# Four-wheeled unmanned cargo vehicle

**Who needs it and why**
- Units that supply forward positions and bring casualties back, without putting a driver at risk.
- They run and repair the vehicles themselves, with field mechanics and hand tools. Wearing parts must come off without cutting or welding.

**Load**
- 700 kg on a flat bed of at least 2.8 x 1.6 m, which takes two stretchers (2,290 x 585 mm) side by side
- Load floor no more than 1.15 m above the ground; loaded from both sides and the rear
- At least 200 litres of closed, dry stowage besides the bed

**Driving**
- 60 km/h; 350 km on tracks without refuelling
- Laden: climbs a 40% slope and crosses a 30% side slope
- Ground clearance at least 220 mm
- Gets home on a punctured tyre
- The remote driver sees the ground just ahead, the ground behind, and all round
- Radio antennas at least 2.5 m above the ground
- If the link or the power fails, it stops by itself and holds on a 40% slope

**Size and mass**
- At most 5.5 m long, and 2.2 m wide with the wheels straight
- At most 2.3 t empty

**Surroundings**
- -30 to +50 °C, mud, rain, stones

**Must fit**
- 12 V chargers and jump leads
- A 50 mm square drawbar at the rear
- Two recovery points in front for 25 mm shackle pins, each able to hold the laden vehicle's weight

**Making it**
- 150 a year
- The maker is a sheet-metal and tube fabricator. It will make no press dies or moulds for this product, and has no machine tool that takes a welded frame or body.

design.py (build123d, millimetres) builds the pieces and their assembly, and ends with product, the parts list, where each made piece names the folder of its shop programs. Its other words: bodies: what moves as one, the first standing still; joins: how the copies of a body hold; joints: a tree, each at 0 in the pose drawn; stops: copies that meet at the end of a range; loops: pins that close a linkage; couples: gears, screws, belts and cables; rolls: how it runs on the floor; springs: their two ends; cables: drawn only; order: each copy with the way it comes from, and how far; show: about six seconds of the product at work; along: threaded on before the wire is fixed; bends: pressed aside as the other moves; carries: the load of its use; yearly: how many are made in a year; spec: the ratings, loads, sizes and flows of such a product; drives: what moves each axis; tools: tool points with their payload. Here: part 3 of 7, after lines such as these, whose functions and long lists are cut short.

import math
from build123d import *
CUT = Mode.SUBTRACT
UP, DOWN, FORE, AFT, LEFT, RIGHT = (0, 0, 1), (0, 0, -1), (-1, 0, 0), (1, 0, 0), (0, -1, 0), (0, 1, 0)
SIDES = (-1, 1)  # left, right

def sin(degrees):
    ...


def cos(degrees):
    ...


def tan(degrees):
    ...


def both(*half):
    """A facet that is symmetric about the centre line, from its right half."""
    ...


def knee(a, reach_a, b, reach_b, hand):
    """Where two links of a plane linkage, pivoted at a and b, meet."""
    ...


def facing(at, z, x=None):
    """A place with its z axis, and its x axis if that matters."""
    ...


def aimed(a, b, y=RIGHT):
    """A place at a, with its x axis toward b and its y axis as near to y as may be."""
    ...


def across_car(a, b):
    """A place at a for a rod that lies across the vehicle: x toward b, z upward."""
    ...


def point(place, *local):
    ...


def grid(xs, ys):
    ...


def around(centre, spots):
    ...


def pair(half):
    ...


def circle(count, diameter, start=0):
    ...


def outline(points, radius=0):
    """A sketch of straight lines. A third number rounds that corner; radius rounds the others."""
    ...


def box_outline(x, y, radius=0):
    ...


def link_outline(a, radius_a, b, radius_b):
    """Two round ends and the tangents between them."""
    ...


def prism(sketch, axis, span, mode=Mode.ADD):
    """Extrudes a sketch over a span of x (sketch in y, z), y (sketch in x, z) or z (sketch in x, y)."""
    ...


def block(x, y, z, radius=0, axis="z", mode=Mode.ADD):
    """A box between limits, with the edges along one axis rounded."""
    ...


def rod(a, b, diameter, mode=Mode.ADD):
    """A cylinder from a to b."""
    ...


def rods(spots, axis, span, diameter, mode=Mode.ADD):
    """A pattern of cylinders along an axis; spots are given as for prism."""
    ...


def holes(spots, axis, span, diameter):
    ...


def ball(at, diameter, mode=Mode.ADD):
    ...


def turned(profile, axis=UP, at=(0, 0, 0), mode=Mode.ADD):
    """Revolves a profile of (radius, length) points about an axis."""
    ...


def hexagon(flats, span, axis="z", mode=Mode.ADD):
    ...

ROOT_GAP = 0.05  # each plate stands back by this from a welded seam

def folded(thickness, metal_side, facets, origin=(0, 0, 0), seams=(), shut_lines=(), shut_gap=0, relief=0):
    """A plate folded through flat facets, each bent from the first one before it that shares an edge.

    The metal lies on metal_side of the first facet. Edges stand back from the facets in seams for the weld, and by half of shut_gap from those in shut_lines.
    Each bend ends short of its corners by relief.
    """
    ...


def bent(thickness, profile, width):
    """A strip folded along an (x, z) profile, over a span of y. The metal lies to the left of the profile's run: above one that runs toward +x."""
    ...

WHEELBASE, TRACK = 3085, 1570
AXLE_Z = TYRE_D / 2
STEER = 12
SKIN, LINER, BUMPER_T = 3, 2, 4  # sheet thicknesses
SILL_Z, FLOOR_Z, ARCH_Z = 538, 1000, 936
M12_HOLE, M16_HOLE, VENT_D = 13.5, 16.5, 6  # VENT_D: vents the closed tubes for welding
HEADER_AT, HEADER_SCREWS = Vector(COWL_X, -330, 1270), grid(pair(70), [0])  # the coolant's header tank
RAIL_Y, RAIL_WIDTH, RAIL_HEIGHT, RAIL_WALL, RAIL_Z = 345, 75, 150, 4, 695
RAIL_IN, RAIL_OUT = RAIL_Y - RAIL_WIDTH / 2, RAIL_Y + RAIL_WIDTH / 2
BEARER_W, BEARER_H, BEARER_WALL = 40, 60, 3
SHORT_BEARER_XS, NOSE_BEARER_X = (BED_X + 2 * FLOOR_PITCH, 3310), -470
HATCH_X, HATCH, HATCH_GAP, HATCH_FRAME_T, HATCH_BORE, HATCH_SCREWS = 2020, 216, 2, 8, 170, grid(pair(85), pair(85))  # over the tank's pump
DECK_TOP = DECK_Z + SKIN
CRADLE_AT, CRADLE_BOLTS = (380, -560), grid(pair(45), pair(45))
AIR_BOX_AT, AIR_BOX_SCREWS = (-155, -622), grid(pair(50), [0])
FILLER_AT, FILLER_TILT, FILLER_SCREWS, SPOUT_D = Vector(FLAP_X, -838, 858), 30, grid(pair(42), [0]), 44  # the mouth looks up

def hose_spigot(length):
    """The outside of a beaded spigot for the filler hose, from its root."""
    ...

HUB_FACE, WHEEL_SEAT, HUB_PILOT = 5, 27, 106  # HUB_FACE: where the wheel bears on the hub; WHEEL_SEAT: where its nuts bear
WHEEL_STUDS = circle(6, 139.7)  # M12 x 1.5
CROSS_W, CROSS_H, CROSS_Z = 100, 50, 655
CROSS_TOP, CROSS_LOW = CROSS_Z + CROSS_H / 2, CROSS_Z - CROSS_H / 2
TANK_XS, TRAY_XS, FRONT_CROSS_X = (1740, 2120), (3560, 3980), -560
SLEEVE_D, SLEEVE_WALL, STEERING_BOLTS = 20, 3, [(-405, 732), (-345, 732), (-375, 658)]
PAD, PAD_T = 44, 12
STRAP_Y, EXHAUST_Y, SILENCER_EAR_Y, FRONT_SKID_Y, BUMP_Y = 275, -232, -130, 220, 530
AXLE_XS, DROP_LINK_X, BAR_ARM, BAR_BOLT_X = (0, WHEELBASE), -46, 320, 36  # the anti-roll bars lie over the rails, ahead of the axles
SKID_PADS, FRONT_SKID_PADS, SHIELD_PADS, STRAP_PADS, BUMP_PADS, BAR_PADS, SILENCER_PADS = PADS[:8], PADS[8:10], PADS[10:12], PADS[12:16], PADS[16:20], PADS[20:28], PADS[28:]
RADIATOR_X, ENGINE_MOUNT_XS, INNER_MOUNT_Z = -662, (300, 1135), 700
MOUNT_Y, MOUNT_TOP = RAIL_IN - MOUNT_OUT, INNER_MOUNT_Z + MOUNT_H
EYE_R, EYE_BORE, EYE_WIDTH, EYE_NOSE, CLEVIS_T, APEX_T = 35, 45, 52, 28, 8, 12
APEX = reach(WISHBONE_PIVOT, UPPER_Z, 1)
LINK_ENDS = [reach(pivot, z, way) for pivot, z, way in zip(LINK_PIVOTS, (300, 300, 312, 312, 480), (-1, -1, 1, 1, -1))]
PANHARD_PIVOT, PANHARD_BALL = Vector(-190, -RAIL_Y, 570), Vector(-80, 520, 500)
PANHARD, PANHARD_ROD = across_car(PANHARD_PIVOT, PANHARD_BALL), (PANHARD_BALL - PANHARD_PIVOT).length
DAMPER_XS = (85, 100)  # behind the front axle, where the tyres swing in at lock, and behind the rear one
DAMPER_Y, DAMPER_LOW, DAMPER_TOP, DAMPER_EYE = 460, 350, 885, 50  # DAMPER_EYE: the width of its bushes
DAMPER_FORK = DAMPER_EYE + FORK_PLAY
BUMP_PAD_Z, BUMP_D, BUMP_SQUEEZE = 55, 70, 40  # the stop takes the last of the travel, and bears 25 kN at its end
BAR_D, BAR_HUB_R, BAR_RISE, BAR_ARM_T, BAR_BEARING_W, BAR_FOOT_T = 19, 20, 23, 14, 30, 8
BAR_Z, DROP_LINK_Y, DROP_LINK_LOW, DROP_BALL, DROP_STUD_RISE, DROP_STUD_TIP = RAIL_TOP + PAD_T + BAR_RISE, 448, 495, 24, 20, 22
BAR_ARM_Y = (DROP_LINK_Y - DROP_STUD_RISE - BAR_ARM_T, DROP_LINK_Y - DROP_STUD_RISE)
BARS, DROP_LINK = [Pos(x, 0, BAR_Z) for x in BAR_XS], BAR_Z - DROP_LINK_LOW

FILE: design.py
def make_bar_bearing():
    width = pair(BAR_BEARING_W / 2)
    with BuildPart() as part:
        block(pair(BAR_BOLT_X + 14), width, (-BAR_RISE, BAR_FOOT_T - BAR_RISE), 6)
        prism(outline([(-22, -BAR_RISE, 0), (22, -BAR_RISE, 0), (22, 22), (-22, 22)], 21), "y", width)
        holes([(0, 0)], "y", width, BAR_D + 0.1)
        holes(grid(pair(BAR_BOLT_X), [0]), "z", pair(BAR_RISE), 11)
    return part.part


def make_drop_link():
    with BuildPart() as part:
        rods([(0, 0)], "x", (0, DROP_LINK), 16)
        for x in (0, DROP_LINK):
            turned([(0, 16), (11, 16), (17, 9), (17, -5), (0, -5)], UP, (x, 0, 0))
            holes([(x, 0)], "z", (-8, -5), 34)
            ball((x, 0, 0), DROP_BALL + 0.1, CUT)
    return part.part


def make_drop_link_stud():
    tip = -DROP_STUD_RISE - BAR_ARM_T - DROP_STUD_TIP
    with BuildPart() as part:
        Sphere(DROP_BALL / 2)
        turned([(0, 0), (7, 0), (7, -11), (9, -15), (14, -17), (14, -DROP_STUD_RISE), (8, -DROP_STUD_RISE), (8, tip + 1), (7, tip), (0, tip)])
    return part.part


# ---------------------------------------------------------------- Live axles, bought complete (about the axle's middle; the pinion points to +x on the front one)
DIFF_Y, TUBE_R, KINGPIN_Y, PINION_FACE, SHAFT_R, FINAL_DRIVE = 210, 42, 680, 236, 15, 4.1
WHEEL_OUT = TRACK / 2 - KINGPIN_Y
AXLES = [Pos(x, 0, AXLE_Z) for x in AXLE_XS]
DIFFS = [AXLES[0] * Pos(Y=DIFF_Y), AXLES[1] * Pos(Y=DIFF_Y)]
PINIONS = [at * Rot(Y=turn) for at, turn in zip(DIFFS, (0, 180))]
CROWN_WHEELS = [at * Rot(Z=turn) for at, turn in zip(DIFFS, (0, 180))]  # on opposite sides of their pinions, so that both axles drive the same way
BEARING_BORE, BEARING_D, BEARING_B = 50, 80, 20  # ISO 355, 32010
HUB_BEARINGS, DIFF_BEARINGS, PINION_BEARINGS = (-42, 20), (-122, 102), (116, 180)
CROWN_R, CROWN_FACE, CROWN_BACK, BOWL_WALL = 108, 28, 44, 7  # an 8.5 inch crown wheel, for 3,000 N m an axle
FLANGE_BOLTS, DRIVE_FLANGE_R, DRIVE_FLANGE_T = circle(4, 80, 45), 52, 14

# Steering linkage, in plan; each point is given for straight ahead, from its pivot
TRACK_ARM, DRAG_ARM, PITMAN, SECTOR = (-160, 10), (-145, -15), 125, (-400, -235)
TRACK_Z, DRAG_Z, PITMAN_BALL_Z = 350, 490, 565  # the balls' heights; the track rod hangs under its arms
STUD_RISE, STUD_D, STUD_TAPER, ARM_T = 28, 22, 1 / 10, 20  # each ball stud is drawn into a taper seat
TRACK_ROD = 2 * (KINGPIN_Y + TRACK_ARM[1])
PITMAN_AHEAD = -8  # the drop arm's angle for straight ahead: square to the drag link, and so far from dead centre at both locks
DRAG_RUN = math.dist((DRAG_ARM[0], KINGPIN_Y + DRAG_ARM[1]), (SECTOR[0] + PITMAN * cos(PITMAN_AHEAD), SECTOR[1] + PITMAN * sin(PITMAN_AHEAD)))
DRAG_LINK = math.hypot(DRAG_RUN, PITMAN_BALL_Z - DRAG_Z)


def linkage(steer):
    """For an angle of the left wheel: both knuckles, the four balls, and the drop arm's angle."""
    left = Pos(0, -KINGPIN_Y, AXLE_Z) * Rot(Z=steer)
    left_ball = point(left, TRACK_ARM[0], -TRACK_ARM[1], TRACK_Z - AXLE_Z)
    right_ball = Vector(*knee(tuple(left_ball)[:2], TRACK_ROD, (0, KINGPIN_Y), math.hypot(*TRACK_ARM), 1), TRACK_Z)
    right = Pos(0, KINGPIN_Y, AXLE_Z) * Rot(Z=math.degrees(math.atan2(KINGPIN_Y - right_ball.Y, -right_ball.X) + math.atan2(TRACK_ARM[1], -TRACK_ARM[0])))
    drag_ball = point(right, *DRAG_ARM, DRAG_Z - AXLE_Z)
    arm_ball = Vector(*knee(SECTOR, PITMAN, tuple(drag_ball)[:2], DRAG_RUN, -1), PITMAN_BALL_Z)
    return [left, right], left_ball, right_ball, drag_ball, arm_ball, math.degrees(math.atan2(arm_ball.Y - SECTOR[1], arm_ball.X - SECTOR[0]))


KNUCKLES, LEFT_TRACK_BALL, RIGHT_TRACK_BALL, DRAG_BALL, PITMAN_BALL, PITMAN_ANGLE = linkage(STEER)
LOCK = 35  # the inner wheel's angle at full lock, where a peg on its knuckle meets the swivel fork
LOCKS = (LOCK, -linkage(LOCK)[0][1].orientation.Z)  # the left wheel's angles
LOCK_PEG_D, FORK_HALF_W, KNUCKLE_T, ARM_ROOT_R = 30, 30, 22, 24
LOCK_PEG = Vector(FORK_HALF_W + LOCK_PEG_D / 2 + 0.1, -45, 0).rotate(Axis.Z, LOCK)  # on the right knuckle
STEERING_RANGE = [round(linkage(lock)[-1] - PITMAN_ANGLE, 1) for lock in LOCKS]

# front left, front right, rear left, rear right: the places of the wheels, and of what doesn't turn with them (x to the rear)
WHEELS = [at * Pos(Y=s * WHEEL_OUT) * Rot(X=-90 * s) for at, s in zip(KNUCKLES, SIDES)] + [AXLES[1] * Pos(Y=s * TRACK / 2) * Rot(X=-90 * s) for s in SIDES]
BEARINGS = [at * Pos(Z=z) for at in WHEELS for z in HUB_BEARINGS] + [at * Rot(X=-90) * Pos(Z=z) for at in DIFFS for z in DIFF_BEARINGS] + [at * Rot(Y=90) * Pos(Z=z) for at in PINIONS for z in PINION_BEARINGS]


def spindle(side, y):
    """The hub's spindle with its back plate and the caliper's bracket, for a wheel whose middle lies at y."""
    turned([(SHAFT_R + 1.5, -62), (60, -62), (60, -50), (31, -50), (31, HUB_BEARINGS[0]), (BEARING_BORE / 2, HUB_BEARINGS[0]), (BEARING_BORE / 2, 40), (30, 40), (30, 44), (SHAFT_R + 1.5, 44)], (0, side, 0), (0, side * y, 0))
    block((40, 120), sorted(side * (y + d) for d in (-62, -50)), pair(45))


def stud_arm(root, radius, ball_at, way):
    """An arm from root, in plan, to the taper seat of a stud that points up (1) or down (-1) from its ball."""
    x, y, z = ball_at
    face = z + way * STUD_RISE
    prism(link_outline(root, radius, (x, y), STUD_D), "z", sorted((face, face + way * ARM_T)))
    turned([(0, 0), (STUD_D / 2, 0), ((STUD_D - ARM_T * STUD_TAPER) / 2, ARM_T), (0, ARM_T)], (0, 0, way), (x, y, face), CUT)

def axle_housing(half, way, damper_x, eyes):
    """Tube, differential bowl and brackets; way is the side of the pinion, and eyes are those of its links."""
    seat, shoulder = BEARING_D / 2, BEARING_D / 2 - 6
    rods([(0, 0)], "y", pair(half), 2 * TUBE_R)
    ball((0, DIFF_Y, 0), 220)
    turned([(0, -165), (TUBE_R + 1, -165), (54, -130), (54, 130), (TUBE_R + 1, 165), (0, 165)], RIGHT, (0, DIFF_Y, 0))
    turned([(0, 60), (74, 60), (52, 140), (50, 212), (0, 212)], (way, 0, 0), (0, DIFF_Y, 0))
    room, face, back = CROWN_R + 3, CROWN_FACE - 3, CROWN_BACK + 3  # the bowl swells round the crown wheel
    turned([(0, 8), (CROWN_R, 8), (room + BOWL_WALL, face - 4, 12), (room + BOWL_WALL, back + 5, 8), (84, 68), (0, 68)], (0, way, 0), (0, DIFF_Y, 0))
    for x, y, z in eyes:
        eye = (x, z)
        for s in SIDES:
            prism(link_outline((0, 0), TUBE_R - 8, eye, EYE_NOSE - 7), "y", sorted(y + s * (RAIL_WIDTH / 2 + t) for t in (0, CLEVIS_T)))
        holes([eye], "y", [y + d for d in pair(RAIL_WIDTH / 2 + CLEVIS_T)], M16_HOLE)
    low = DAMPER_LOW - AXLE_Z
    for s in SIDES:
        block(pair(30), [s * BUMP_Y + d for d in pair(BUMP_D / 2)], (20, BUMP_PAD_Z))
        lug, span = (DROP_LINK_X, DROP_LINK_LOW - AXLE_Z), sorted(s * y for y in BAR_ARM_Y)
        prism(link_outline((0, 0), TUBE_R - 8, lug, 17), "y", span)
        holes([lug], "y", span, M16_HOLE)
        near, far = damper_x - DAMPER_FORK / 2, damper_x + DAMPER_FORK / 2
        block((near - CLEVIS_T, far + CLEVIS_T), [s * DAMPER_Y + d for d in pair(38)], (low - 40, low + 20))
        block((near, far), [s * DAMPER_Y + d for d in pair(40)], (low - 30, low + 20), mode=CUT)
        for y in pair(34):
            prism(outline([(-20, -20), (25, 15), (near - 4, low + 20), (near - 4, low - 40)]), "y", [s * DAMPER_Y + y + d for d in pair(4)])
        holes([(s * DAMPER_Y, low)], "x", (near - CLEVIS_T, far + CLEVIS_T), 12.5)
    ball((0, DIFF_Y, 0), 200, CUT)
    turned([(0, face), (room, face), (room, back), (80, back + 7), (0, back + 7)], (0, way, 0), (0, DIFF_Y, 0), CUT)
    rods([(0, 0)], "y", pair(half), 2 * SHAFT_R + 20, CUT)
    turned([(0, DIFF_BEARINGS[0]), (seat, DIFF_BEARINGS[0]), (seat, -DIFF_BEARINGS[0]), (0, -DIFF_BEARINGS[0])], RIGHT, (0, DIFF_Y, 0), CUT)
    inner, outer = PINION_BEARINGS[0] + BEARING_B, PINION_BEARINGS[1]
    turned([(0, 50), (seat, 50), (seat, inner), (shoulder, inner), (shoulder, outer), (seat, outer), (seat, outer + BEARING_B), (shoulder, outer + BEARING_B), (shoulder, 212), (0, 212)], (way, 0, 0), (0, DIFF_Y, 0), CUT)


def local(axle, *points):
    return [tuple(at - axle.position) for at in points]


def make_front_axle_housing():
    with BuildPart() as part:
        stud_arm((-10, PANHARD_BALL.Y), STUD_D + 8, *local(AXLES[0], PANHARD_BALL), -1)
        block((PANHARD_BALL.X + 30, 0), [PANHARD_BALL.Y + d for d in pair(STUD_D)], (0, BUMP_PAD_Z))
        block(pair(40), [BUMP_Y + d for d in pair(50)], (BUMP_PAD_Z, AXLE_Z), mode=CUT)
        axle_housing(KINGPIN_Y - 60, 1, DAMPER_XS[0], local(AXLES[0], *LINK_ENDS[:2], LINK_ENDS[4]))
        for s in SIDES:  # the swivel forks
            prism(outline([(s * (KINGPIN_Y + y), z, r) for y, z, r in ((0, 100, 0), (-88, 100, 55), (-88, -100, 55), (0, -100, 0), (0, -72, 0), (-60, -72, 25), (-60, 72, 25), (0, 72, 0))]), "x", pair(FORK_HALF_W))
            for z in ((-100, -72), (72, 100)):
                rods([(0, s * KINGPIN_Y)], "z", z, 2 * FORK_HALF_W)
                holes([(0, s * KINGPIN_Y)], "z", z, 25)
        holes([(0, 0)], "y", pair(KINGPIN_Y), 2 * SHAFT_R + 3)
    return part.part


APEX_RIB_W, APEX_RIB_RUN = 40, 30  # a rib braces each cheek of the wishbone's fork against side load, up to the room for the bolt's socket


def make_rear_axle_housing():
    cheek, top = RAIL_WIDTH / 2 + CLEVIS_T, APEX.Z - AXLE_Z - 20
    with BuildPart() as part:
        for s in SIDES:
            prism(outline([(s * cheek, 0), (s * (cheek + APEX_RIB_RUN), 0), (s * cheek, top)]), "x", pair(APEX_RIB_W / 2))
        axle_housing(TRACK / 2 - 62, -1, DAMPER_XS[1], local(AXLES[1], APEX, *LINK_ENDS[2:4]))
        for s in SIDES:
            spindle(s, TRACK / 2)
    return part.part


def knuckle(side, arms):
    face = WHEEL_OUT - 50
    back = sorted(side * y for y in (face - KNUCKLE_T, face))
    with BuildPart() as part:
        prism(outline([(-30, 124), (-72, 70), (-72, -70), (-30, -124), (30, -124), (65, 0), (30, 124)]), "y", back)
        spindle(side, WHEEL_OUT)
        holes([(0, 0)], "y", back, 2 * SHAFT_R + 3)
        for s in SIDES:
            ear = sorted((s * 100.05, s * 124))
            rods([(0, 0)], "z", ear, 60)
            block(pair(30), sorted((0, side * (WHEEL_OUT - 56))), ear)
            rods([(0, 0)], "z", sorted((s * 74, s * 101)), 24.94)
        peg = (LOCK_PEG.X, side * LOCK_PEG.Y)
        prism(link_outline((0, 0), FORK_HALF_W + 4, peg, LOCK_PEG_D / 2 + 6), "z", (-124, -100.05))
        rods([peg], "z", (-124, -78), LOCK_PEG_D)
        for (x, y), z, way in arms:
            stud_arm((-62, side * (face - ARM_ROOT_R - 1)), ARM_ROOT_R, (x, side * y, z - AXLE_Z), way)
    return part.part


def make_left_knuckle():
    return knuckle(-1, [(TRACK_ARM, TRACK_Z, 1)])


def make_right_knuckle():
    return knuckle(1, [(TRACK_ARM, TRACK_Z, 1), (DRAG_ARM, DRAG_Z, -1)])


def make_taper_roller_bearing():
    with BuildPart() as part:
        turned([(BEARING_BORE / 2, 0), (BEARING_D / 2, 0, 1), (BEARING_D / 2, BEARING_B, 1), (35, BEARING_B), (35, BEARING_B - 2), (31, BEARING_B - 2), (31, BEARING_B), (BEARING_BORE / 2, BEARING_B)])
    return part.part


STUD_TIP, STUB_END = WHEEL_SEAT + 16, -70


def make_wheel_hub():
    seat, pilot, inner, outer = BEARING_D / 2 + 0.03, HUB_PILOT / 2 - 0.1, HUB_BEARINGS[0] + BEARING_B + 0.05, HUB_BEARINGS[1] - 0.05
    with BuildPart() as part:
        turned([(0, STUB_END), (SHAFT_R, STUB_END), (SHAFT_R, 47), (seat, 47), (seat, outer), (35.5, outer), (35.5, inner), (seat, inner), (seat, -46), (pilot, -46), (pilot, -7), (88, -7), (88, HUB_FACE),
                (pilot, HUB_FACE), (pilot, 53), (pilot - 2, 55), (0, 55)])
        rods(WHEEL_STUDS, "z", (HUB_FACE, STUD_TIP), 12)
    return part.part


def make_brake_disc():
    with BuildPart() as part:
        turned([(60, -7), (60, -13), (80, -13), (80, -42), (152, -42), (152, -18), (88, -18), (88, -7)])
    return part.part


CALIPER_PORT = (150, 0, -72)


def make_brake_caliper():
    with BuildPart() as part:
        block((120, 178), pair(58), (-66, -2), 22)
        holes([(0, 0)], "z", (-42.5, -17.5), 310)
        rods([CALIPER_PORT[:2]], "z", (CALIPER_PORT[2], -66), 44)
    return part.part


def make_constant_velocity_joint():
    with BuildPart() as part:
        ball((0, 0, -WHEEL_OUT), 72)
        ball((0, 0, -WHEEL_OUT), 44, CUT)
        split(bisect_by=Plane.XY.offset(-WHEEL_OUT))
        split(bisect_by=Plane.XY.offset(STUB_END), keep=Keep.BOTTOM)
    return part.part


def make_differential():
    journal, end = BEARING_BORE / 2 - 0.03, DIFF_BEARINGS[1]
    with BuildPart() as part:
        turned([(SHAFT_R + 0.05, -end - BEARING_B), (journal, -end - BEARING_B), (journal, 0.05 - end), (30, 0.05 - end), (30, -65), (58, -35), (58, CROWN_FACE), (CROWN_R, CROWN_FACE), (CROWN_R, CROWN_BACK),
                (52, CROWN_BACK + 6), (30, 70), (30, end - 0.05), (journal, end - 0.05), (journal, end + BEARING_B), (SHAFT_R + 0.05, end + BEARING_B)], RIGHT)
    return part.part


def drive_flange(x, way, y=0, z=0):
    """A companion flange whose face lies at x and looks along way."""
    span = sorted((x, x - way * DRIVE_FLANGE_T))
    rods([(y, z)], "x", span, 2 * DRIVE_FLANGE_R)
    holes(around((y, z), FLANGE_BOLTS), "x", span, 10)


def make_pinion():
    journal, inner, outer = BEARING_BORE / 2 - 0.03, PINION_BEARINGS[0] - 0.05, PINION_BEARINGS[1] + BEARING_B + 0.05
    with BuildPart() as part:
        turned([(0, 70), (22, 70), (27, 80), (27, CROWN_R + 2), (30, CROWN_R + 4), (30, inner), (journal, inner), (journal, outer), (30, outer), (30, PINION_FACE - 5), (0, PINION_FACE - 5)], AFT)
        drive_flange(PINION_FACE, 1)
    return part.part


def half_shaft(length, jointed):
    with BuildPart() as part:
        rods([(0, 0)], "z", (5, length), 2 * SHAFT_R)
        if jointed:
            ball((0, 0, length), 43.8)
    return part.part


def make_long_front_shaft():
    return half_shaft(KINGPIN_Y + DIFF_Y, True)


def make_short_front_shaft():
    return half_shaft(KINGPIN_Y - DIFF_Y, True)


def make_long_rear_shaft():
    return half_shaft(TRACK / 2 + STUB_END + DIFF_Y, False)


def make_short_rear_shaft():
    return half_shaft(TRACK / 2 + STUB_END - DIFF_Y, False)


# ---------------------------------------------------------------- Engine, gearbox and transfer case, bought as one (about the crankshaft, over the front axle)
CRANK_Z, OUTPUT_Z, FIRST_GEAR = 780, 560, 3.5
POWER = Pos(0, 0, CRANK_Z)
BLOCK_X, TRANSFER_X, OUTPUT_FACES, GEAR_X, GEAR_R = (-60, 560), (1240, 1400), (1190, 1470), (1310, 1350), 75.5
OUTPUT, IDLER = (DIFF_Y, OUTPUT_Z - CRANK_Z), (DIFF_Y / 2, (OUTPUT_Z - CRANK_Z) / 2)
FOOT_Z, FOOT_T = MOUNT_TOP - CRANK_Z, 22
TURBO, TURBO_FACE, EXHAUST_D, EXHAUST_BOLTS = (EXHAUST_Y, 100), 430, 60, grid([0], pair(48))
ALTERNATOR, STARTER, VACUUM_PUMP = (218, 110), (195, -10), (-40, 290)
SELECTOR_AT, SELECTOR_Y, SELECTOR_SHAFT_D, CROSS_PIN_D = (860, 790), (270, 282), 11.97, 4


def feet(x):
    block([x + d for d in pair(34)], pair(MOUNT_Y + 32), (FOOT_Z, FOOT_Z + FOOT_T), 20)
    prism(outline([(-215, FOOT_Z + FOOT_T), (215, FOOT_Z + FOOT_T), (120, 50), (-120, 50)]), "x", [x + d for d in pair(8)])
    holes(grid([x], pair(MOUNT_Y)), "z", (FOOT_Z, FOOT_Z + FOOT_T), 12)


def make_engine():
    front, rear = BLOCK_X
    with BuildPart() as part:
        prism(outline([(-150, -105), (150, -105), (150, 40), (115, 120), (115, 235), (-115, 235), (-115, 120), (-150, 40)], 15), "x", BLOCK_X)
        block((front + 5, rear - 25), pair(125), (235, 340), 20)  # head
        block((front + 15, rear - 40), pair(105), (340, 405), 30, "x")  # cam cover
        rods([(60, 40)], "z", (405, 420), 55)
        prism(outline([(front + 15, -105, 0), (front + 15, -140), (190, -145), (240, -215), (rear - 20, -215), (rear - 20, -105, 0)], 18), "y", pair(125))  # sump
        prism(link_outline((0, 0), 85, (0, 290), 95), "x", (front - 25, front))  # timing case
        rods([(0, 190)], "x", (front - 60, front - 25), 120)  # water pump
        rods([ALTERNATOR], "x", (front, front + 160), 130)
        rods([ALTERNATOR], "x", (front - 60, front), 60)
        block((front + 20, front + 120), (100, ALTERNATOR[0]), (ALTERNATOR[1] - 20, ALTERNATOR[1] + 20))
        prism(link_outline((0, 190), 62, ALTERNATOR, 32), "x", (front - 55, front - 35))  # belt guard
        rods([STARTER], "x", (380, rear), 95)
        rods([VACUUM_PUMP], "x", (rear - 25, rear + 30), 80)
        rods([(170, 290)], "x", (20, 480), 70)  # inlet plenum
        rods([(-165, 270)], "x", (20, 480), 50)  # exhaust manifold
        for k in range(4):
            rod((55 + 130 * k, -165, 270), (55 + 130 * k, 170, 290), 42)
        turned([(0, 250), (64, 250, 20), (64, 305, 20), (0, 305)], AFT, (0, *TURBO))  # compressor
        turned([(0, 335), (72, 335, 12), (72, 410, 12), (0, 410)], AFT, (0, *TURBO))  # turbine, in its heat shield
        rods([TURBO], "x", (210, TURBO_FACE - 1), 62)
        rod((372, TURBO[0] + 10, TURBO[1] + 30), (372, -165, 270), 46)
        block((TURBO_FACE - 14, TURBO_FACE), [TURBO[0] + d for d in pair(40)], [TURBO[1] + d for d in pair(62)], 30, "x")
        charge_pipe = [(278, *p) for p in ((TURBO[0], TURBO[1] + 40), (TURBO[0], 350), (-125, 435), (125, 435), (175, 365))]
        for a, b in zip(charge_pipe, charge_pipe[1:]):
            rod(a, b, 44)
            ball(b, 50)
        block((250, 400), (130, 220), (315, 375), 10)  # water-cooled charge cooler
        rods([(130, -180)], "z", (-70, 50), 90)  # oil filter
        block((330, 500), (115, 185), (130, 225), 10)  # engine control unit
        feet(ENGINE_MOUNT_XS[0])
        holes(around(TURBO, EXHAUST_BOLTS), "x", (TURBO_FACE - 14, TURBO_FACE), 10)
        holes([TURBO], "x", (370, TURBO_FACE), EXHAUST_D - 4)
        holes([(0, 0)], "x", (front - 25, rear), 60.1)
    return part.part


def make_crankshaft():  # with its pulley, flywheel and torque converter
    front, rear = BLOCK_X[0] - 25.1, BLOCK_X[1] + 0.1
    with BuildPart() as part:
        turned([(0, front - 35), (80, front - 35), (80, front - 8), (45, front), (30, front), (30, rear), (45, rear), (45, rear + 10), (165, rear + 10), (165, rear + 22), (135, rear + 22), (135, rear + 100, 40), (20.05, rear + 100), (20.05, rear + 30), (0, rear + 30)], AFT)
    return part.part


def make_gearbox():
    front, rear = BLOCK_X[1], TRANSFER_X[0]
    with BuildPart() as part:
        turned([(0, front), (192, front), (192, front + 16), (180, front + 16), (178, front + 70), (138, front + 190), (132, rear - 170), (92, rear - 70), (92, rear - 14), (108, rear - 14), (108, rear), (0, rear)], AFT)
        for x in range(front + 210, rear - 170, 60):  # ribs
            rods([(0, 0)], "x", (x, x + 8), 288)
        block((front + 180, rear - 190), pair(135), (-165, -70), 25)  # oil pan
        feet(ENGINE_MOUNT_XS[1])
        x, z = SELECTOR_AT[0], SELECTOR_AT[1] - CRANK_Z
        rods([(x, z)], "y", (100, SELECTOR_Y[0] - 2), 44)
        rods([(x, z)], "y", (150, 175), 90)  # range switch
        holes([(x, z)], "y", (200, SELECTOR_Y[0]), 12.1)
        holes([(x, z)], "y", (200, 206), 20.1)
        turned([(0, front), (170, front), (170, front + 65), (140, front + 110), (20.05, front + 110), (20.05, rear), (0, rear)], AFT, mode=CUT)
    return part.part


def make_selector_shaft():
    with BuildPart() as part:
        turned([(0, 200.05), (10, 200.05), (10, 205.95), (SELECTOR_SHAFT_D / 2, 205.95), (SELECTOR_SHAFT_D / 2, SELECTOR_Y[1]), (0, SELECTOR_Y[1])], RIGHT)
        holes([(0, sum(SELECTOR_Y) / 2)], "z", pair(SELECTOR_SHAFT_D), CROSS_PIN_D)
    return part.part


def make_transfer_case():
    with BuildPart() as part:
        prism(link_outline((0, 0), 90, OUTPUT, 90), "x", (TRANSFER_X[0], TRANSFER_X[1] - 30))
        for x in (TRANSFER_X[0] + 35, TRANSFER_X[0] + 80):  # joint flange and rib
            prism(link_outline((0, 0), 95, OUTPUT, 95), "x", (x, x + 10))
        rods([(0, 0), IDLER], "x", (TRANSFER_X[0], TRANSFER_X[1]), 100)
        rods([OUTPUT], "x", (OUTPUT_FACES[0] + 22, OUTPUT_FACES[1] - 22), 76)
        prism(link_outline((0, 0), 80, OUTPUT, 80), "x", (GEAR_X[0] - 0.1, GEAR_X[1] + 0.1), CUT)
        holes([(0, 0)], "x", (TRANSFER_X[0], GEAR_X[1] + 30), 40.1)
        holes([IDLER], "x", (GEAR_X[0] - 30, GEAR_X[1] + 30), 40.1)
        holes([OUTPUT], "x", OUTPUT_FACES, 40.1)
    return part.part


def geared_shaft(span):
    rods([(0, 0)], "x", span, 40)
    rods([(0, 0)], "x", GEAR_X, 2 * GEAR_R)


def make_main_shaft():
    with BuildPart() as part:
        geared_shaft((BLOCK_X[1] + 31, GEAR_X[1] + 28))
    return part.part


def make_idler_gear():
    with BuildPart() as part:
        geared_shaft((GEAR_X[0] - 28, GEAR_X[1] + 28))
    return part.part


GEAR_MIDDLE, OUTPUT_HALF, SIDE_GEAR_D, SIDE_GEAR_X = sum(GEAR_X) / 2, (OUTPUT_FACES[1] - OUTPUT_FACES[0]) / 2, 70, (2, 14)
CENTRE_DIFF = POWER * Pos(GEAR_MIDDLE, *OUTPUT)


def make_centre_differential():  # the output gear is its cage; the helical planets inside aren't drawn
    with BuildPart() as part:
        rods([(0, 0)], "x", [x - GEAR_MIDDLE for x in GEAR_X], 2 * GEAR_R)
        holes([(0, 0)], "x", pair(OUTPUT_HALF), 40.1)
        for s in SIDES:
            holes([(0, 0)], "x", (s * (SIDE_GEAR_X[0] - 0.05), s * (SIDE_GEAR_X[1] + 0.05)), SIDE_GEAR_D + 0.1)
    return part.part


def make_output_shaft():  # one for each axle, with its side gear
    with BuildPart() as part:
        rods([(0, 0)], "x", (SIDE_GEAR_X[0], OUTPUT_HALF), 40)
        rods([(0, 0)], "x", SIDE_GEAR_X, SIDE_GEAR_D)
        drive_flange(OUTPUT_HALF, 1)
    return part.part


# ---------------------------------------------------------------- Propeller shafts, bought complete (each part about its joint's middle, x along the shaft)
RACE_X, RACE_BALL, TRACKS, SPLINE, SLIP = (-28, 14), 44, circle(6, 50), 30, 30
OUTPUT_JOINTS = [Vector(x - way * RACE_X[0], DIFF_Y, OUTPUT_Z) for x, way in zip(OUTPUT_FACES, SIDES)]
PINION_JOINTS = [point(at, PINION_FACE - RACE_X[0], 0, 0) for at in PINIONS]
SHAFTS = [aimed(a, b) for a, b in zip(OUTPUT_JOINTS, PINION_JOINTS)]
SHAFT_LENGTHS = [(b - a).length for a, b in zip(OUTPUT_JOINTS, PINION_JOINTS)]
RACES = [Pos(at) * Rot(Y=turn) for at, turn in zip((OUTPUT_JOINTS[0], PINION_JOINTS[0], OUTPUT_JOINTS[1], PINION_JOINTS[1]), (180, 0, 0, 180))]


def make_joint_race():
    with BuildPart() as part:
        rods([(0, 0)], "x", RACE_X, 2 * DRIVE_FLANGE_R)
        ball((0, 0, 0), RACE_BALL + 0.2, CUT)
        for k in range(len(TRACKS)):
            extrude(Plane.YZ * Rot(Z=60 * k) * box_outline((10, 34), pair(8.6), 6), RACE_X[1] + 3, both=True, mode=CUT)
        holes(FLANGE_BOLTS, "x", RACE_X, 10.5)
    return part.part


def joint_star(way):
    """The inner race with its six balls, and its neck."""
    ball((0, 0, 0), RACE_BALL)
    for y, z in TRACKS:
        ball((0, y, z), 16)
    turned([(0, 0), (11, 0), (11, way * 24), (14, way * 30), (14, way * 90), (23, way * 110), (0, way * 110)], AFT)


def make_slip_stub():
    with BuildPart() as part:
        joint_star(1)
        hexagon(SPLINE - 0.1, (110, 260), "x")
    return part.part


def shaft_tube(length):
    mouth = 110 + SLIP - length
    with BuildPart() as part:
        joint_star(-1)
        turned([(0, -110), (23, -110), (29, -125), (29, mouth + 170), (24, mouth + 150), (24, mouth), (0, mouth)], AFT)
        hexagon(SPLINE, (mouth, 260 + SLIP - length), "x", CUT)
    return part.part


def make_front_shaft_tube():
    return shaft_tube(SHAFT_LENGTHS[0])


def make_rear_shaft_tube():
    return shaft_tube(SHAFT_LENGTHS[1])


# ---------------------------------------------------------------- Cooling, intake, exhaust and fuel
RADIATOR = Pos(RADIATOR_X, 0, MOUNT_TOP)
# A core of 0.3 m2 behind the charge cooler's own, and three fans that draw 2.2 m3/s: 100 kW of heat up to +35 C; at +50 C 75 kW, and the engine's unit derates to suit
RADIATOR_HALF, RADIATOR_Z, CORE_X, SHROUD_X, FAN_R, FAN_YS = 480, (48, 392), (22, 77), 102, 145, (-305, 0, 305)  # it stands above the rails, on two feet
FAN_Z, STAY_AT, STUB_FACE, FAN_MODULE = sum(RADIATOR_Z) / 2, (50, 320), 132, (150, 305, 388)
RADIATOR_STUBS, CHARGE_STUBS, OIL_STUBS, BLEED_STUB = [(-153, 80), (-153, 360)], grid((138, 168), [366]), grid((140, 165), [72]), (-110, 378)
FANS = [RADIATOR * facing((0, y, FAN_Z), AFT) for y in FAN_YS]


def make_radiator():
    (low, top), fans = RADIATOR_Z, grid(FAN_YS, [FAN_Z])
    with BuildPart() as part:
        block((-12, 17), pair(RADIATOR_HALF - 10), (low, top - 44), 8, "x")  # for the charge cooler's water
        prism(outline([(-RADIATOR_HALF, low, 4), (RADIATOR_HALF, low, 4), (RADIATOR_HALF, top), (-RADIATOR_HALF, top)], 30), "x", (CORE_X[0], SHROUD_X))
        block((CORE_X[1], SHROUD_X - 3), pair(RADIATOR_HALF - 18), (low + 18, top - 18), mode=CUT)
        for y in pair(MOUNT_Y):
            block((-30, 60), [y + d for d in pair(24)], (0, low))
        rods(fans, "x", (SHROUD_X, 142), 2 * FAN_R + 12)
        block((SHROUD_X - 20, FAN_MODULE[0]), [FAN_MODULE[1] + d for d in pair(55)], [FAN_MODULE[2] + d for d in pair(18)], 6)  # the fans' fuses and controller
        holes(fans, "x", (SHROUD_X - 4, 142), 2 * FAN_R + 6)
        for y in FAN_YS:
            block((134, 142), [y + d for d in pair(10)], [FAN_Z + d for d in pair(FAN_R + 5)])
        rods(fans, "x", (122, 157), 100)  # motors
        holes(fans, "x", (122, 150), 12.1)
        holes(fans, "x", (144, 150), 20.1)
        for stubs, diameter in ((RADIATOR_STUBS, 36), (CHARGE_STUBS, 20), (OIL_STUBS, 12), ([BLEED_STUB], 10)):
            rods(stubs, "x", (SHROUD_X, STUB_FACE), diameter)
        for s in SIDES:
            holes([STAY_AT], "y", (s * RADIATOR_HALF, s * (RADIATOR_HALF - 16)), 8)
        holes(grid([0], pair(MOUNT_Y)), "z", (0, FOOT_T + 4), 12)
    return part.part


def make_radiator_stay():
    x, z = NOSE_BEARER_X - RADIATOR_X - STAY_AT[0], FLOOR_Z - MOUNT_TOP - STAY_AT[1]
    with BuildPart() as part:
        prism(outline([(x + BEARER_W / 2, z, 0), (x - BEARER_W / 2, z, 0), (-15, -13), (-15, 17), (x + BEARER_W / 2, z + 30)], 10), "y", pair(SKIN / 2))
        holes([(0, 0)], "y", pair(SKIN), 9)
    return part.part


def make_cooling_fan():
    with BuildPart() as part:
        turned([(0, 86), (48, 86), (48, 120), (6, 120), (6, 144.05), (10, 144.05), (10, 149.95), (0, 149.95)])
        with PolarLocations(0, 7):
            with Locations((FAN_R / 2 + 18, 0, 103)):
                Box(FAN_R - 48, 56, 3, rotation=(28, 0, 0))
    return part.part


HEADER, HEADER_DEPTH, HEADER_HALF_W, HEADER_HALF_H = Pos(HEADER_AT), 165, 100, 50


def make_header_tank():  # the circuit's highest point, with its filler and pressure cap
    with BuildPart() as part:
        block((-HEADER_DEPTH, 0), pair(HEADER_HALF_W), pair(HEADER_HALF_H), 25, "x")
        rods([(-120, -50)], "z", (HEADER_HALF_H, HEADER_HALF_H + 22), 48)
        holes(HEADER_SCREWS, "x", (-15, 0), 6)
    return part.part


def make_air_filter():
    with BuildPart() as part:
        block(pair(70), pair(40), (0, 30))
        turned([(0, -150), (70, -150, 15), (70, 110, 15), (32, 110), (32, 150), (0, 150)], RIGHT, (0, 0, 85))
        holes(AIR_BOX_SCREWS, "z", (0, 15), 6)
    return part.part


# The exhaust runs 200 below the tank, under a shield, and over the rear axle to the silencer at the tail; it hangs on rubber
PIPE_BEND, PIPE_FLANGE_T, PIPE_WALL, BELLOWS_LENGTH = 120, 8, 2, 200
FRONT_PIPE, MIDDLE_PIPE = (490, -430, 60, 110), (1080, 160, 30, 340)  # first run, rise, angle of the bends, last run
HANGER_H, HANGER_T, HANGER_BACK, SHIELD_T = 30, 4, 28, 3


def pipe_slant(first, rise, angle, last):
    return (abs(rise) - 2 * PIPE_BEND * (1 - cos(angle))) / sin(angle)


def pipe_end(first, rise, angle, last):
    return Pos(first + last + 2 * PIPE_BEND * sin(angle) + pipe_slant(first, rise, angle, last) * cos(angle), 0, rise)


BELLOWS = Pos(TURBO_FACE + PIPE_FLANGE_T, TURBO[0], CRANK_Z + TURBO[1])
PIPE = BELLOWS * Pos(X=BELLOWS_LENGTH)
PIPE_JOINT = PIPE * pipe_end(*FRONT_PIPE) * Pos(X=PIPE_FLANGE_T)
MIDDLE_PIPE_START = PIPE_JOINT * Pos(X=PIPE_FLANGE_T)
SILENCER = MIDDLE_PIPE_START * pipe_end(*MIDDLE_PIPE) * Pos(X=PIPE_FLANGE_T)
PIPE_FLANGES = [BELLOWS * Rot(Y=-90), *(at * facing((-way[0] * PIPE_FLANGE_T, 0, 0), way, RIGHT) for at, way in ((PIPE_JOINT, AFT), (PIPE_JOINT, FORE), (SILENCER, AFT)))]  # z points off the pipe
FLANGE_HOLES = [spot[::-1] for spot in EXHAUST_BOLTS]
EXHAUST_MOUNTS = [SHIELD_PADS[1] * Pos(Z=PAD_T + SHIELD_T), *(at * Pos(Z=PAD_T) for at in SILENCER_PADS)]  # z points down
PIPE_HANGER = Pos(point(EXHAUST_MOUNTS[0], 0, 0, HANGER_H))


def cranked_pipe(first, rise, angle, last):
    lead, end = PIPE_BEND * tan(angle / 2), pipe_end(first, rise, angle, last).position.X
    with BuildPart() as part:
        with BuildLine(Plane.XZ):
            FilletPolyline((0, 0), (first + lead, 0), (end - last - lead, rise), (end, rise), radius=PIPE_BEND)
        with BuildSketch(Plane.YZ):
            Circle(EXHAUST_D / 2)
            Circle(EXHAUST_D / 2 - PIPE_WALL, mode=CUT)
        sweep()
    return part.part


def make_exhaust_pipe():
    return cranked_pipe(*FRONT_PIPE)


def make_middle_pipe():
    return cranked_pipe(*MIDDLE_PIPE)


def make_pipe_hanger():
    axis = PIPE_JOINT.position.Z - PIPE_HANGER.position.Z
    with BuildPart() as part:
        bent(HANGER_T, [(20, 0), (-HANGER_BACK, 0), (-HANGER_BACK, axis + 12)], pair(EXHAUST_D / 2 + 4))
        holes([(0, axis)], "x", pair(2 * HANGER_BACK), EXHAUST_D + 2 * ROOT_GAP)
        holes([(0, 0)], "z", (-HANGER_T, 0), 11)
    return part.part


def make_exhaust_mount():
    with BuildPart() as part:
        turned([(0, -PAD_T), (5, -PAD_T), (5, 0), (20, 0), (20, 3), (17, HANGER_H / 2, 20), (20, HANGER_H - 3), (20, HANGER_H), (5, HANGER_H), (5, HANGER_H - 12), (0, HANGER_H - 12)])
    return part.part


SHIELD, SHIELD_HALF_W, SHIELD_LIP, SHIELD_LIP_END = Pos(0, EXHAUST_Y, CROSS_LOW - PAD_T), 64, 28, 2420


def make_heat_shield():
    front, rear = (TANK_X + d for d in pair(TANK_L / 2))
    lips = [[Vector(x, y, z) for x, z in ((front, 0), (SHIELD_LIP_END, 0), (SHIELD_LIP_END, -SHIELD_LIP), (front, -SHIELD_LIP))] for y in pair(SHIELD_HALF_W)]
    tail = [Vector(x, -y, 0) for x, y in ((SHIELD_LIP_END, SHIELD_HALF_W - 10), (rear, SHIELD_HALF_W - 10))]
    with BuildPart() as part:
        folded(SHIELD_T, DOWN, [both(*lips[0][:2], *tail), *lips])
        holes(grid(TANK_XS, [0]), "z", (-SHIELD_T, 0), 11)
    return part.part


def make_exhaust_bellows():  # lets the engine rock on its mounts
    r = EXHAUST_D / 2
    with BuildPart() as part:
        turned([(r - PIPE_WALL, 0), (r, 0), (r, 55), (r + 7, 60), (r + 7, 175), (r, 180), (r, BELLOWS_LENGTH), (r - PIPE_WALL, BELLOWS_LENGTH)], AFT)
    return part.part


def pipe_flange(bolt_hole):
    with BuildPart() as part:
        block(pair(62), pair(40), (0, PIPE_FLANGE_T), 30)
        holes([(0, 0)], "z", (0, PIPE_FLANGE_T), EXHAUST_D - 2 * PIPE_WALL)
        holes(FLANGE_HOLES, "z", (0, PIPE_FLANGE_T), bolt_hole)
    return part.part


def make_exhaust_flange():
    return pipe_flange(11)


def make_tapped_flange():
    return pipe_flange(10)


def make_silencer():
    start, end, axis, ear = 110, 610, -80, CROSS_LOW - PAD_T - HANGER_H - SILENCER.position.Z
    spots = [(x - SILENCER.position.X, SILENCER_EAR_Y - EXHAUST_Y) for x in TRAY_XS]
    passage = [(0, 0, 0), (60, 0, 0), (start + 50, 0, axis), (end - 40, 0, axis), (end + 40, 0, axis - 90)]
    with BuildPart() as part:
        block((0, 14), pair(62), pair(40), 30, "x")
        turned([(0, start), (70, start, 8), (70, end, 8), (0, end)], AFT, (0, 0, axis))
        for x, y in spots:
            block([x + d for d in pair(18)], (0, y + 18), (ear - HANGER_T, ear))
        for diameter, mode in ((EXHAUST_D, Mode.ADD), (EXHAUST_D - 2 * PIPE_WALL, CUT)):
            with BuildLine(mode=Mode.PRIVATE) as path:
                FilletPolyline(*passage, radius=50)
            with BuildSketch(Plane.YZ):
                Circle(diameter / 2)
            sweep(path=path.wire(), mode=mode)
        holes(spots, "z", (ear - HANGER_T, ear), 11)
        holes(FLANGE_HOLES, "x", (0, 14), 10)
    return part.part


TANK_X, TANK_L, TANK_W, TANK_H, TANK_PAD_T = 2050, 1080, 480, 145, 3  # inside: 70 litres, and room for them to expand
TANK = Pos(TANK_X, 0, CROSS_TOP + TANK_PAD_T + LINER)
SPOUT, SPOUT_LENGTH, TANK_VENT_AT, TANK_DRAIN_AT, BAFFLE_X = (480, 121), 50, (-380, -150), (400, 0), 220
PUMP_AT, PUMP_HOLE, PUMP_D, PUMP_RING_T, PUMP_FLANGE_T, PUMP_SCREWS = (HATCH_X - TANK_X, 0), 110, 150, 8, 5, circle(6, 130)
PUMP_RING = TANK * Pos(*PUMP_AT, TANK_H + LINER)
PUMP, PICKUPS = PUMP_RING * Pos(Z=PUMP_RING_T), grid((24, 0, -24), [24])  # PICKUPS: feed, return, socket
TANK_CORNERS = {(x, y, z): Vector(x * TANK_L / 2, y * TANK_W / 2, z * TANK_H) for x in SIDES for y in SIDES for z in (0, 1)}
TANK_LOWER = [[TANK_CORNERS[x, y, 0] for x, y in ((-1, -1), (1, -1), (1, 1), (-1, 1))], *([TANK_CORNERS[x, y, z] for y, z in ((-1, 0), (1, 0), (1, 1), (-1, 1))] for x in SIDES)]
TANK_UPPER = [[TANK_CORNERS[x, y, 1] for x, y in ((-1, -1), (1, -1), (1, 1), (-1, 1))], *([TANK_CORNERS[x, y, z] for x, z in ((-1, 0), (1, 0), (1, 1), (-1, 1))] for y in SIDES)]


def make_tank_bottom():
    with BuildPart() as part:
        folded(LINER, DOWN, TANK_LOWER, seams=TANK_UPPER)
        holes([TANK_DRAIN_AT], "z", (-LINER, 0), 20)
    return part.part


def make_tank_top():
    with BuildPart() as part:
        folded(LINER, UP, TANK_UPPER, seams=TANK_LOWER)
        holes([SPOUT], "y", (-TANK_W, 0), SPOUT_D - 6)
        holes([PUMP_AT], "z", (TANK_H, TANK_H + LINER), PUMP_HOLE)
        holes([TANK_VENT_AT], "z", (TANK_H, TANK_H + LINER), 20)
    return part.part


def make_tank_baffle():
    half, top, notch = TANK_W / 2 - 1, TANK_H - 8, 25
    with BuildPart() as part:
        prism(outline([(notch - half, 0), (half - notch, 0), (half, notch), (half, top), (-half, top), (-half, notch)]), "x", pair(LINER / 2))
    return part.part


def make_tank_spout():  # its flap keeps the fuel out of the hose on a slope
    with BuildPart() as part:
        turned([*hose_spigot(SPOUT_LENGTH), (SPOUT_D / 2 - 3, 0)])
    return part.part


def make_tank_ring():
    with BuildPart() as part:
        rods([(0, 0)], "z", (0, PUMP_RING_T), PUMP_D)
        holes([(0, 0)], "z", (0, PUMP_RING_T), PUMP_HOLE)
        holes(PUMP_SCREWS, "z", (0, PUMP_RING_T), 5)
    return part.part


def make_tank_drain():  # drawn in one with its plug
    with BuildPart() as part:
        rods([(0, 0)], "z", (-12, 0), 32)
        hexagon(19, (-20, -12))
        holes([(0, 0)], "z", (-6, 0), 14)
    return part.part

def make_fuel_pickup():  # its pump draws from a swirl pot that a jet pump and the return keep full, on any slope
    floor = 1 - TANK_H - LINER - PUMP_RING_T
    with BuildPart() as part:
        turned([(0, floor), (50, floor), (50, -40), (20, -40), (20, -6), (PUMP_HOLE / 2 - 0.5, -6), (PUMP_HOLE / 2 - 0.5, 0), (PUMP_D / 2, 0), (PUMP_D / 2, PUMP_FLANGE_T), (0, PUMP_FLANGE_T)])
        block(pair(14), pair(36), (PUMP_FLANGE_T, 34), 6)
        rods(PICKUPS, "x", (-40, 0), 12)
        holes(PUMP_SCREWS, "z", (0, PUMP_FLANGE_T), 5.5)
    return part.part


def make_tank_vent():
    with BuildPart() as part:
        turned([(3, -20), (9.9, -20), (9.9, 0), (18, 0), (18, 12), (14, 12), (14, 26, 4), (3, 26)])
    return part.part


LUG_T, TANK_PLAY, STRAP_LINER_T, STRAP_SQUEEZE = 6, 3, 8, 2  # TANK_PLAY: at each lug and strap
TANK_LUGS = [Pos(x + s * ((CROSS_W + LUG_T) / 2 + TANK_PLAY), 0, CROSS_TOP + TANK_PAD_T) for x, s in zip(TANK_XS, (1, -1))]  # they drop in between the crossmembers


def make_tank_lug():
    with BuildPart() as part:
        prism(outline([(-80, 0, 0), (80, 0, 0), (60, -30), (-60, -30)], 8), "x", pair(LUG_T / 2))
    return part.part


def make_tank_pad():
    with BuildPart() as part:
        block(pair(35), pair(TANK_W / 2 - 5), (0, TANK_PAD_T))
    return part.part


STRAP_W, STRAP_TOE = 40, 20


def hat_strap(half, top, bolt, hole):
    with BuildPart() as part:
        bent(SKIN, [(-bolt - STRAP_TOE, 0), (-half, 0), (-half, top), (half, top), (half, 0), (bolt + STRAP_TOE, 0)], pair(STRAP_W / 2))
        holes(grid(pair(bolt), [0]), "z", (0, SKIN), hole)
    return part.part


def make_tank_strap():
    return hat_strap(TANK_W / 2 + LINER + TANK_PLAY, TANK_H + 2 * LINER + TANK_PAD_T - PAD_T + STRAP_LINER_T - STRAP_SQUEEZE, STRAP_Y, 11)


def make_strap_liner():  # drawn as cut; the strap squeezes it
    with BuildPart() as part:
        block(pair(STRAP_W / 2), pair(TANK_W / 2 - 5), (0, STRAP_LINER_T))
    return part.part


# ---------------------------------------------------------------- Steering: gearmotor, coupling, steering box, drop arm, drag link, track rod
BOX_RATIO, WORM, WORM_D, KEY_W = 17, (-167, 700), 18, 6  # WORM: y and z of the input shaft
PITMAN_Z, KEYWAY_TO = PITMAN_BALL_Z - STUD_RISE - ARM_T, WORM_D / 2 + 2.8
SECTOR_D, PITMAN_HUB, PITMAN_THREAD, PITMAN_WASHER = 38, 10, 24, 4  # PITMAN_HUB: how far the arm's hub hangs down
ANGLE_SENSOR = (25, 0, 776 - PITMAN_Z)  # the socket of the box's angle sensor
SECTOR_PLACE = Pos(*SECTOR, PITMAN_Z) * Rot(Z=PITMAN_ANGLE)
BOX_FACE, COUPLING_X, COUPLING_D, COUPLING_L, MOTOR_FACE, MOTOR_SCREWS = -330, -290, 40, 64, -242, circle(4, 84, 45)
WORM_PLACE, STEERING_MOTOR_LENGTH = Pos(COUPLING_X, *WORM), 190
COUPLING_SCREWS = [WORM_PLACE * Pos(x, 0, WORM_D / 2 + 10) for x in pair(16)]
ROD_D, ROD_END, ROD_THREAD, ROD_TAPPED, JOINT_BALL, ADJUSTER = 25, 62, 28, 34, 35, 110  # ROD_END: from the ball to the lock nut's far face
TRACK_ROD_D = 30  # the longest rod is the stoutest, against buckling
STEERING_RODS = [across_car(LEFT_TRACK_BALL, RIGHT_TRACK_BALL) * Rot(X=180), across_car(PITMAN_BALL, DRAG_BALL)]
ROD_ENDS = [end for at, length in zip(STEERING_RODS, (TRACK_ROD, DRAG_LINK)) for end in (at, at * Pos(X=length) * Rot(Z=180))] + [PANHARD * Pos(X=PANHARD_ROD) * Rot(Z=180)]
BALL_STUDS = [facing(at.position, DOWN if k < 2 else UP, AFT) for k, at in enumerate(ROD_ENDS)]  # the stud points to -z
STUD_THREAD = (2 - STUD_RISE - ARM_T, -22 - STUD_RISE - ARM_T)


def make_steering_box():
    x, y = SECTOR
    with BuildPart() as part:
        turned([(0, 560), (40, 560), (40, 620), (56, 640), (56, 750), (48, 762), (ANGLE_SENSOR[0], 762), (ANGLE_SENSOR[0], 788, 4), (0, 788)], UP, (0, 0, -PITMAN_Z))
        turned([(0, -85), (44, -85, 8), (44, BOX_FACE - x - 14), (28, BOX_FACE - x), (0, BOX_FACE - x)], AFT, (0, WORM[0] - y, WORM[1] - PITMAN_Z))
        block((-24, 74), (-RAIL_IN - y, -30), (640 - PITMAN_Z, 750 - PITMAN_Z), 14, "y")
        holes([(bx - x, bz - PITMAN_Z) for bx, bz in STEERING_BOLTS], "y", (-RAIL_IN - y, 24 - RAIL_IN - y), 12)
        turned([(0, 560), (SECTOR_D / 2 + 0.05, 560), (SECTOR_D / 2 + 0.05, 679.95), (44, 679.95), (44, 720.05), (0, 720.05)], UP, (0, 0, -PITMAN_Z), CUT)
        turned([(0, -60.05), (25, -60.05), (25, 40.05), (WORM_D / 2 + 0.05, 40.05), (WORM_D / 2 + 0.05, 80), (0, 80)], AFT, (0, WORM[0] - y, WORM[1] - PITMAN_Z), CUT)
    return part.part


def sector_radius(z):
    """The drop arm is drawn onto a serrated taper; the serration isn't drawn."""
    return (SECTOR_D - (ARM_T - z) * STUD_TAPER) / 2


def make_sector_shaft():
    end, tip = 2 - PITMAN_HUB, -PITMAN_HUB - PITMAN_WASHER - 30
    with BuildPart() as part:
        turned([(0, tip), (PITMAN_THREAD / 2, tip), (PITMAN_THREAD / 2, end), (sector_radius(end), end), (SECTOR_D / 2, ARM_T), (SECTOR_D / 2, 680 - PITMAN_Z), (43.5, 680 - PITMAN_Z), (43.5, 720 - PITMAN_Z), (0, 720 - PITMAN_Z)])
    return part.part


def keyed_shaft(span, key):
    rods([(0, 0)], "x", span, WORM_D - 0.03)
    block(key, (0, WORM_D / 2 + 2.5), pair(KEY_W / 2 - 0.02))


def make_worm_shaft():
    with BuildPart() as part:
        keyed_shaft((SECTOR[0] - COUPLING_X, -1), (-29, -3))
        rods([(0, 0)], "x", (SECTOR[0] - COUPLING_X - 60, SECTOR[0] - COUPLING_X + 40), 47)
    return part.part


def make_steering_coupling():
    with BuildPart() as part:
        turned([(WORM_D / 2, -COUPLING_L / 2), (COUPLING_D / 2 - 1, -COUPLING_L / 2), (COUPLING_D / 2, 1 - COUPLING_L / 2), (COUPLING_D / 2, COUPLING_L / 2 - 1), (COUPLING_D / 2 - 1, COUPLING_L / 2), (WORM_D / 2, COUPLING_L / 2)], AFT)
        block(pair(COUPLING_L), (0, KEYWAY_TO), pair(KEY_W / 2), mode=CUT)  # DIN 6885 keyway
        holes(grid(pair(16), [0]), "z", (0, COUPLING_D), 6)
    return part.part


def gearmotor(radius, depth, shaft, screws, thread, motor_d, motor_length):
    """A worm gearmotor whose output points to -x from its face at x = 0; the motor stands along z."""
    with BuildPart() as part:
        turned([(0, 0), (radius, 0), (radius, depth, 10), (0, depth)], AFT)
        rods([(0, 0)], "x", (depth, depth + 16), radius)  # encoder
        offset = -0.9 * radius
        rods([(depth / 2, offset)], "z", (-radius, radius), depth * 0.6)
        rods([(depth / 2, offset)], "z", (radius, radius + motor_length), motor_d)
        rods([(depth / 2, offset)], "z", (radius + motor_length, radius + motor_length + 12), 22)  # socket
        turned([(0, 0), (shaft / 2 + 0.05, 0), (shaft / 2 + 0.05, 20), (shaft + 0.05, 20), (shaft + 0.05, 36), (0, 36)], AFT, mode=CUT)
        holes(screws, "x", (0, 2 * thread), thread)
    return part.part


def make_steering_motor():
    return gearmotor(55, 84, WORM_D, MOTOR_SCREWS, 8, 82, STEERING_MOTOR_LENGTH)


def make_steering_motor_shaft():
    face = MOTOR_FACE - COUPLING_X
    with BuildPart() as part:
        keyed_shaft((1, face + 21), (3, 29))
        rods([(0, 0)], "x", (face + 20.05, face + 35.95), 2 * WORM_D)
    return part.part


def make_steering_motor_plate():
    with BuildPart() as part:
        prism(outline([(-RAIL_IN - WORM[0], -62, 0), (56, -56), (56, 56), (-RAIL_IN - WORM[0], 56, 0)], 20), "x", (-CLEVIS_T, 0))
        holes([(0, 0)], "x", (-CLEVIS_T, 0), 44)
        holes(MOTOR_SCREWS, "x", (-CLEVIS_T, 0), 9)
    return part.part


def make_drop_arm():
    with BuildPart() as part:
        stud_arm((0, 0), 32, (PITMAN, 0, ARM_T + STUD_RISE), -1)
        rods([(0, 0)], "z", (-PITMAN_HUB, 0), 64)
        turned([(0, -PITMAN_HUB), (sector_radius(-PITMAN_HUB), -PITMAN_HUB), (SECTOR_D / 2, ARM_T), (0, ARM_T)], mode=CUT)
    return part.part


def make_rod_end():
    with BuildPart() as part:
        turned([(0, 24), (17, 24), (25, 14), (25, -10), (0, -10)])
        rods([(0, 0)], "x", (12, ROD_END - 14), 20)
        rods([(0, 0)], "x", (12, ROD_END + ROD_THREAD), 16)
        ball((0, 0, 0), JOINT_BALL + 0.1, CUT)
    return part.part


def make_ball_stud():
    (end, tip), r = STUD_THREAD, STUD_D / 2
    with BuildPart() as part:
        Sphere(JOINT_BALL / 2)
        turned([(0, 0), (r - 1.5, 0), (r - 1.5, 10 - STUD_RISE), (r, 3 - STUD_RISE), (r, -STUD_RISE), (r + (end + STUD_RISE) * STUD_TAPER / 2, end), (8, end), (8, tip + 1), (7, tip), (0, tip)])
    return part.part


def make_rod_adjuster():
    """A turnbuckle: its middle has a left-hand and a right-hand thread, so the toe is set without undoing a joint. Drawn in one with its lock nuts."""
    with BuildPart() as part:
        rods([(0, 0)], "x", (0, 42), ROD_D)
        rods([(0, 0)], "x", (ADJUSTER - 12, ADJUSTER), ROD_D)
        rods([(0, 0)], "x", (42, ADJUSTER + ROD_THREAD), 16)
        for span in ((42, 50), (62, 78), (ADJUSTER - 20, ADJUSTER - 12)):
            hexagon(24, span, "x")
        holes([(0, 0)], "x", (0, ROD_TAPPED), 16)
    return part.part


def tapped_rod(start, end, both_ends=True, d=ROD_D):
    with BuildPart() as part:
        rods([(0, 0)], "x", (start, end), d)
        for x, way in [(end, FORE)] + [(start, AFT)] * both_ends:
            turned([(0, 0), (8, 0), (8, ROD_TAPPED), (7, ROD_TAPPED), (7, ROD_TAPPED + 6), (0, ROD_TAPPED + 10.2)], way, (x, 0, 0), CUT)
    return part.part


def make_track_rod():
    return tapped_rod(ROD_END + ADJUSTER, TRACK_ROD - ROD_END, d=TRACK_ROD_D)


def make_drag_link():
    return tapped_rod(ROD_END + ADJUSTER, DRAG_LINK - ROD_END)


def make_panhard_rod():
    return tapped_rod(EYE_NOSE, PANHARD_ROD - ROD_END, False)


# ---------------------------------------------------------------- Service brake: a ball-screw actuator pushes the boosted master cylinder
CRADLE_T, CRADLE_HALF, CRADLE_SIDE, CRADLE_AXIS, BRAKE_STROKE, CRADLE_SCREWS = 5, 90, 62, 92, 36, grid(pair(32), pair(26))
CRADLE = Pos(*CRADLE_AT, DECK_TOP)
BRAKE = CRADLE * Pos(Z=CRADLE_AXIS)
COUPLER_D, COUPLER_L, CRADLE_OUT = 20, 44, CRADLE_HALF + CRADLE_T


def make_brake_cradle():
    top = CRADLE_AXIS + 44
    with BuildPart() as part:
        bent(CRADLE_T, [(CRADLE_HALF, top), (CRADLE_HALF, CRADLE_T), (-CRADLE_HALF, CRADLE_T), (-CRADLE_HALF, top)], pair(CRADLE_SIDE))
        holes(CRADLE_BOLTS, "z", (0, CRADLE_T), 9)
        holes([(0, CRADLE_AXIS)], "x", pair(CRADLE_OUT), 30)
        holes(around((0, CRADLE_AXIS), CRADLE_SCREWS), "x", pair(CRADLE_OUT), 9)
    return part.part


def make_cradle_tie():
    """Holds the cradle's uprights together against the actuator's thrust."""
    with BuildPart() as part:
        block(pair(CRADLE_OUT), pair(CRADLE_T / 2), pair(20))
    return part.part


def make_master_cylinder():  # with its booster and reservoir; x = 0 is its mounting face
    with BuildPart() as part:
        turned([(0, 0), (60, 0), (88, 18, 10), (88, 80, 10), (45, 110), (24, 110), (24, 250), (0, 250)], FORE)
        block((-230, -125), pair(35), (20, 105), 14)
        rods([(-178, 0)], "z", (105, 120), 45)
        rods([(-225, 0), (-160, 0)], "y", (0, 38), 16)
        turned([(0, 0), (5.05, 0), (5.05, 14), (20.05, 14), (20.05, 24 + BRAKE_STROKE), (0, 24 + BRAKE_STROKE)], FORE, mode=CUT)
        holes(CRADLE_SCREWS, "x", (-16, 0), 8)
    return part.part


def make_brake_pushrod():
    with BuildPart() as part:
        turned([(0, -24), (20, -24), (20, -14), (5, -14), (5, CRADLE_OUT - 4), (0, CRADLE_OUT - 4)], AFT)
    return part.part


def make_brake_coupler():
    half, r = COUPLER_L / 2, COUPLER_D / 2
    with BuildPart() as part:
        turned([(5, -half), (r - 1, -half), (r, 1 - half), (r, half - 1), (r - 1, half), (5, half)])
    return part.part
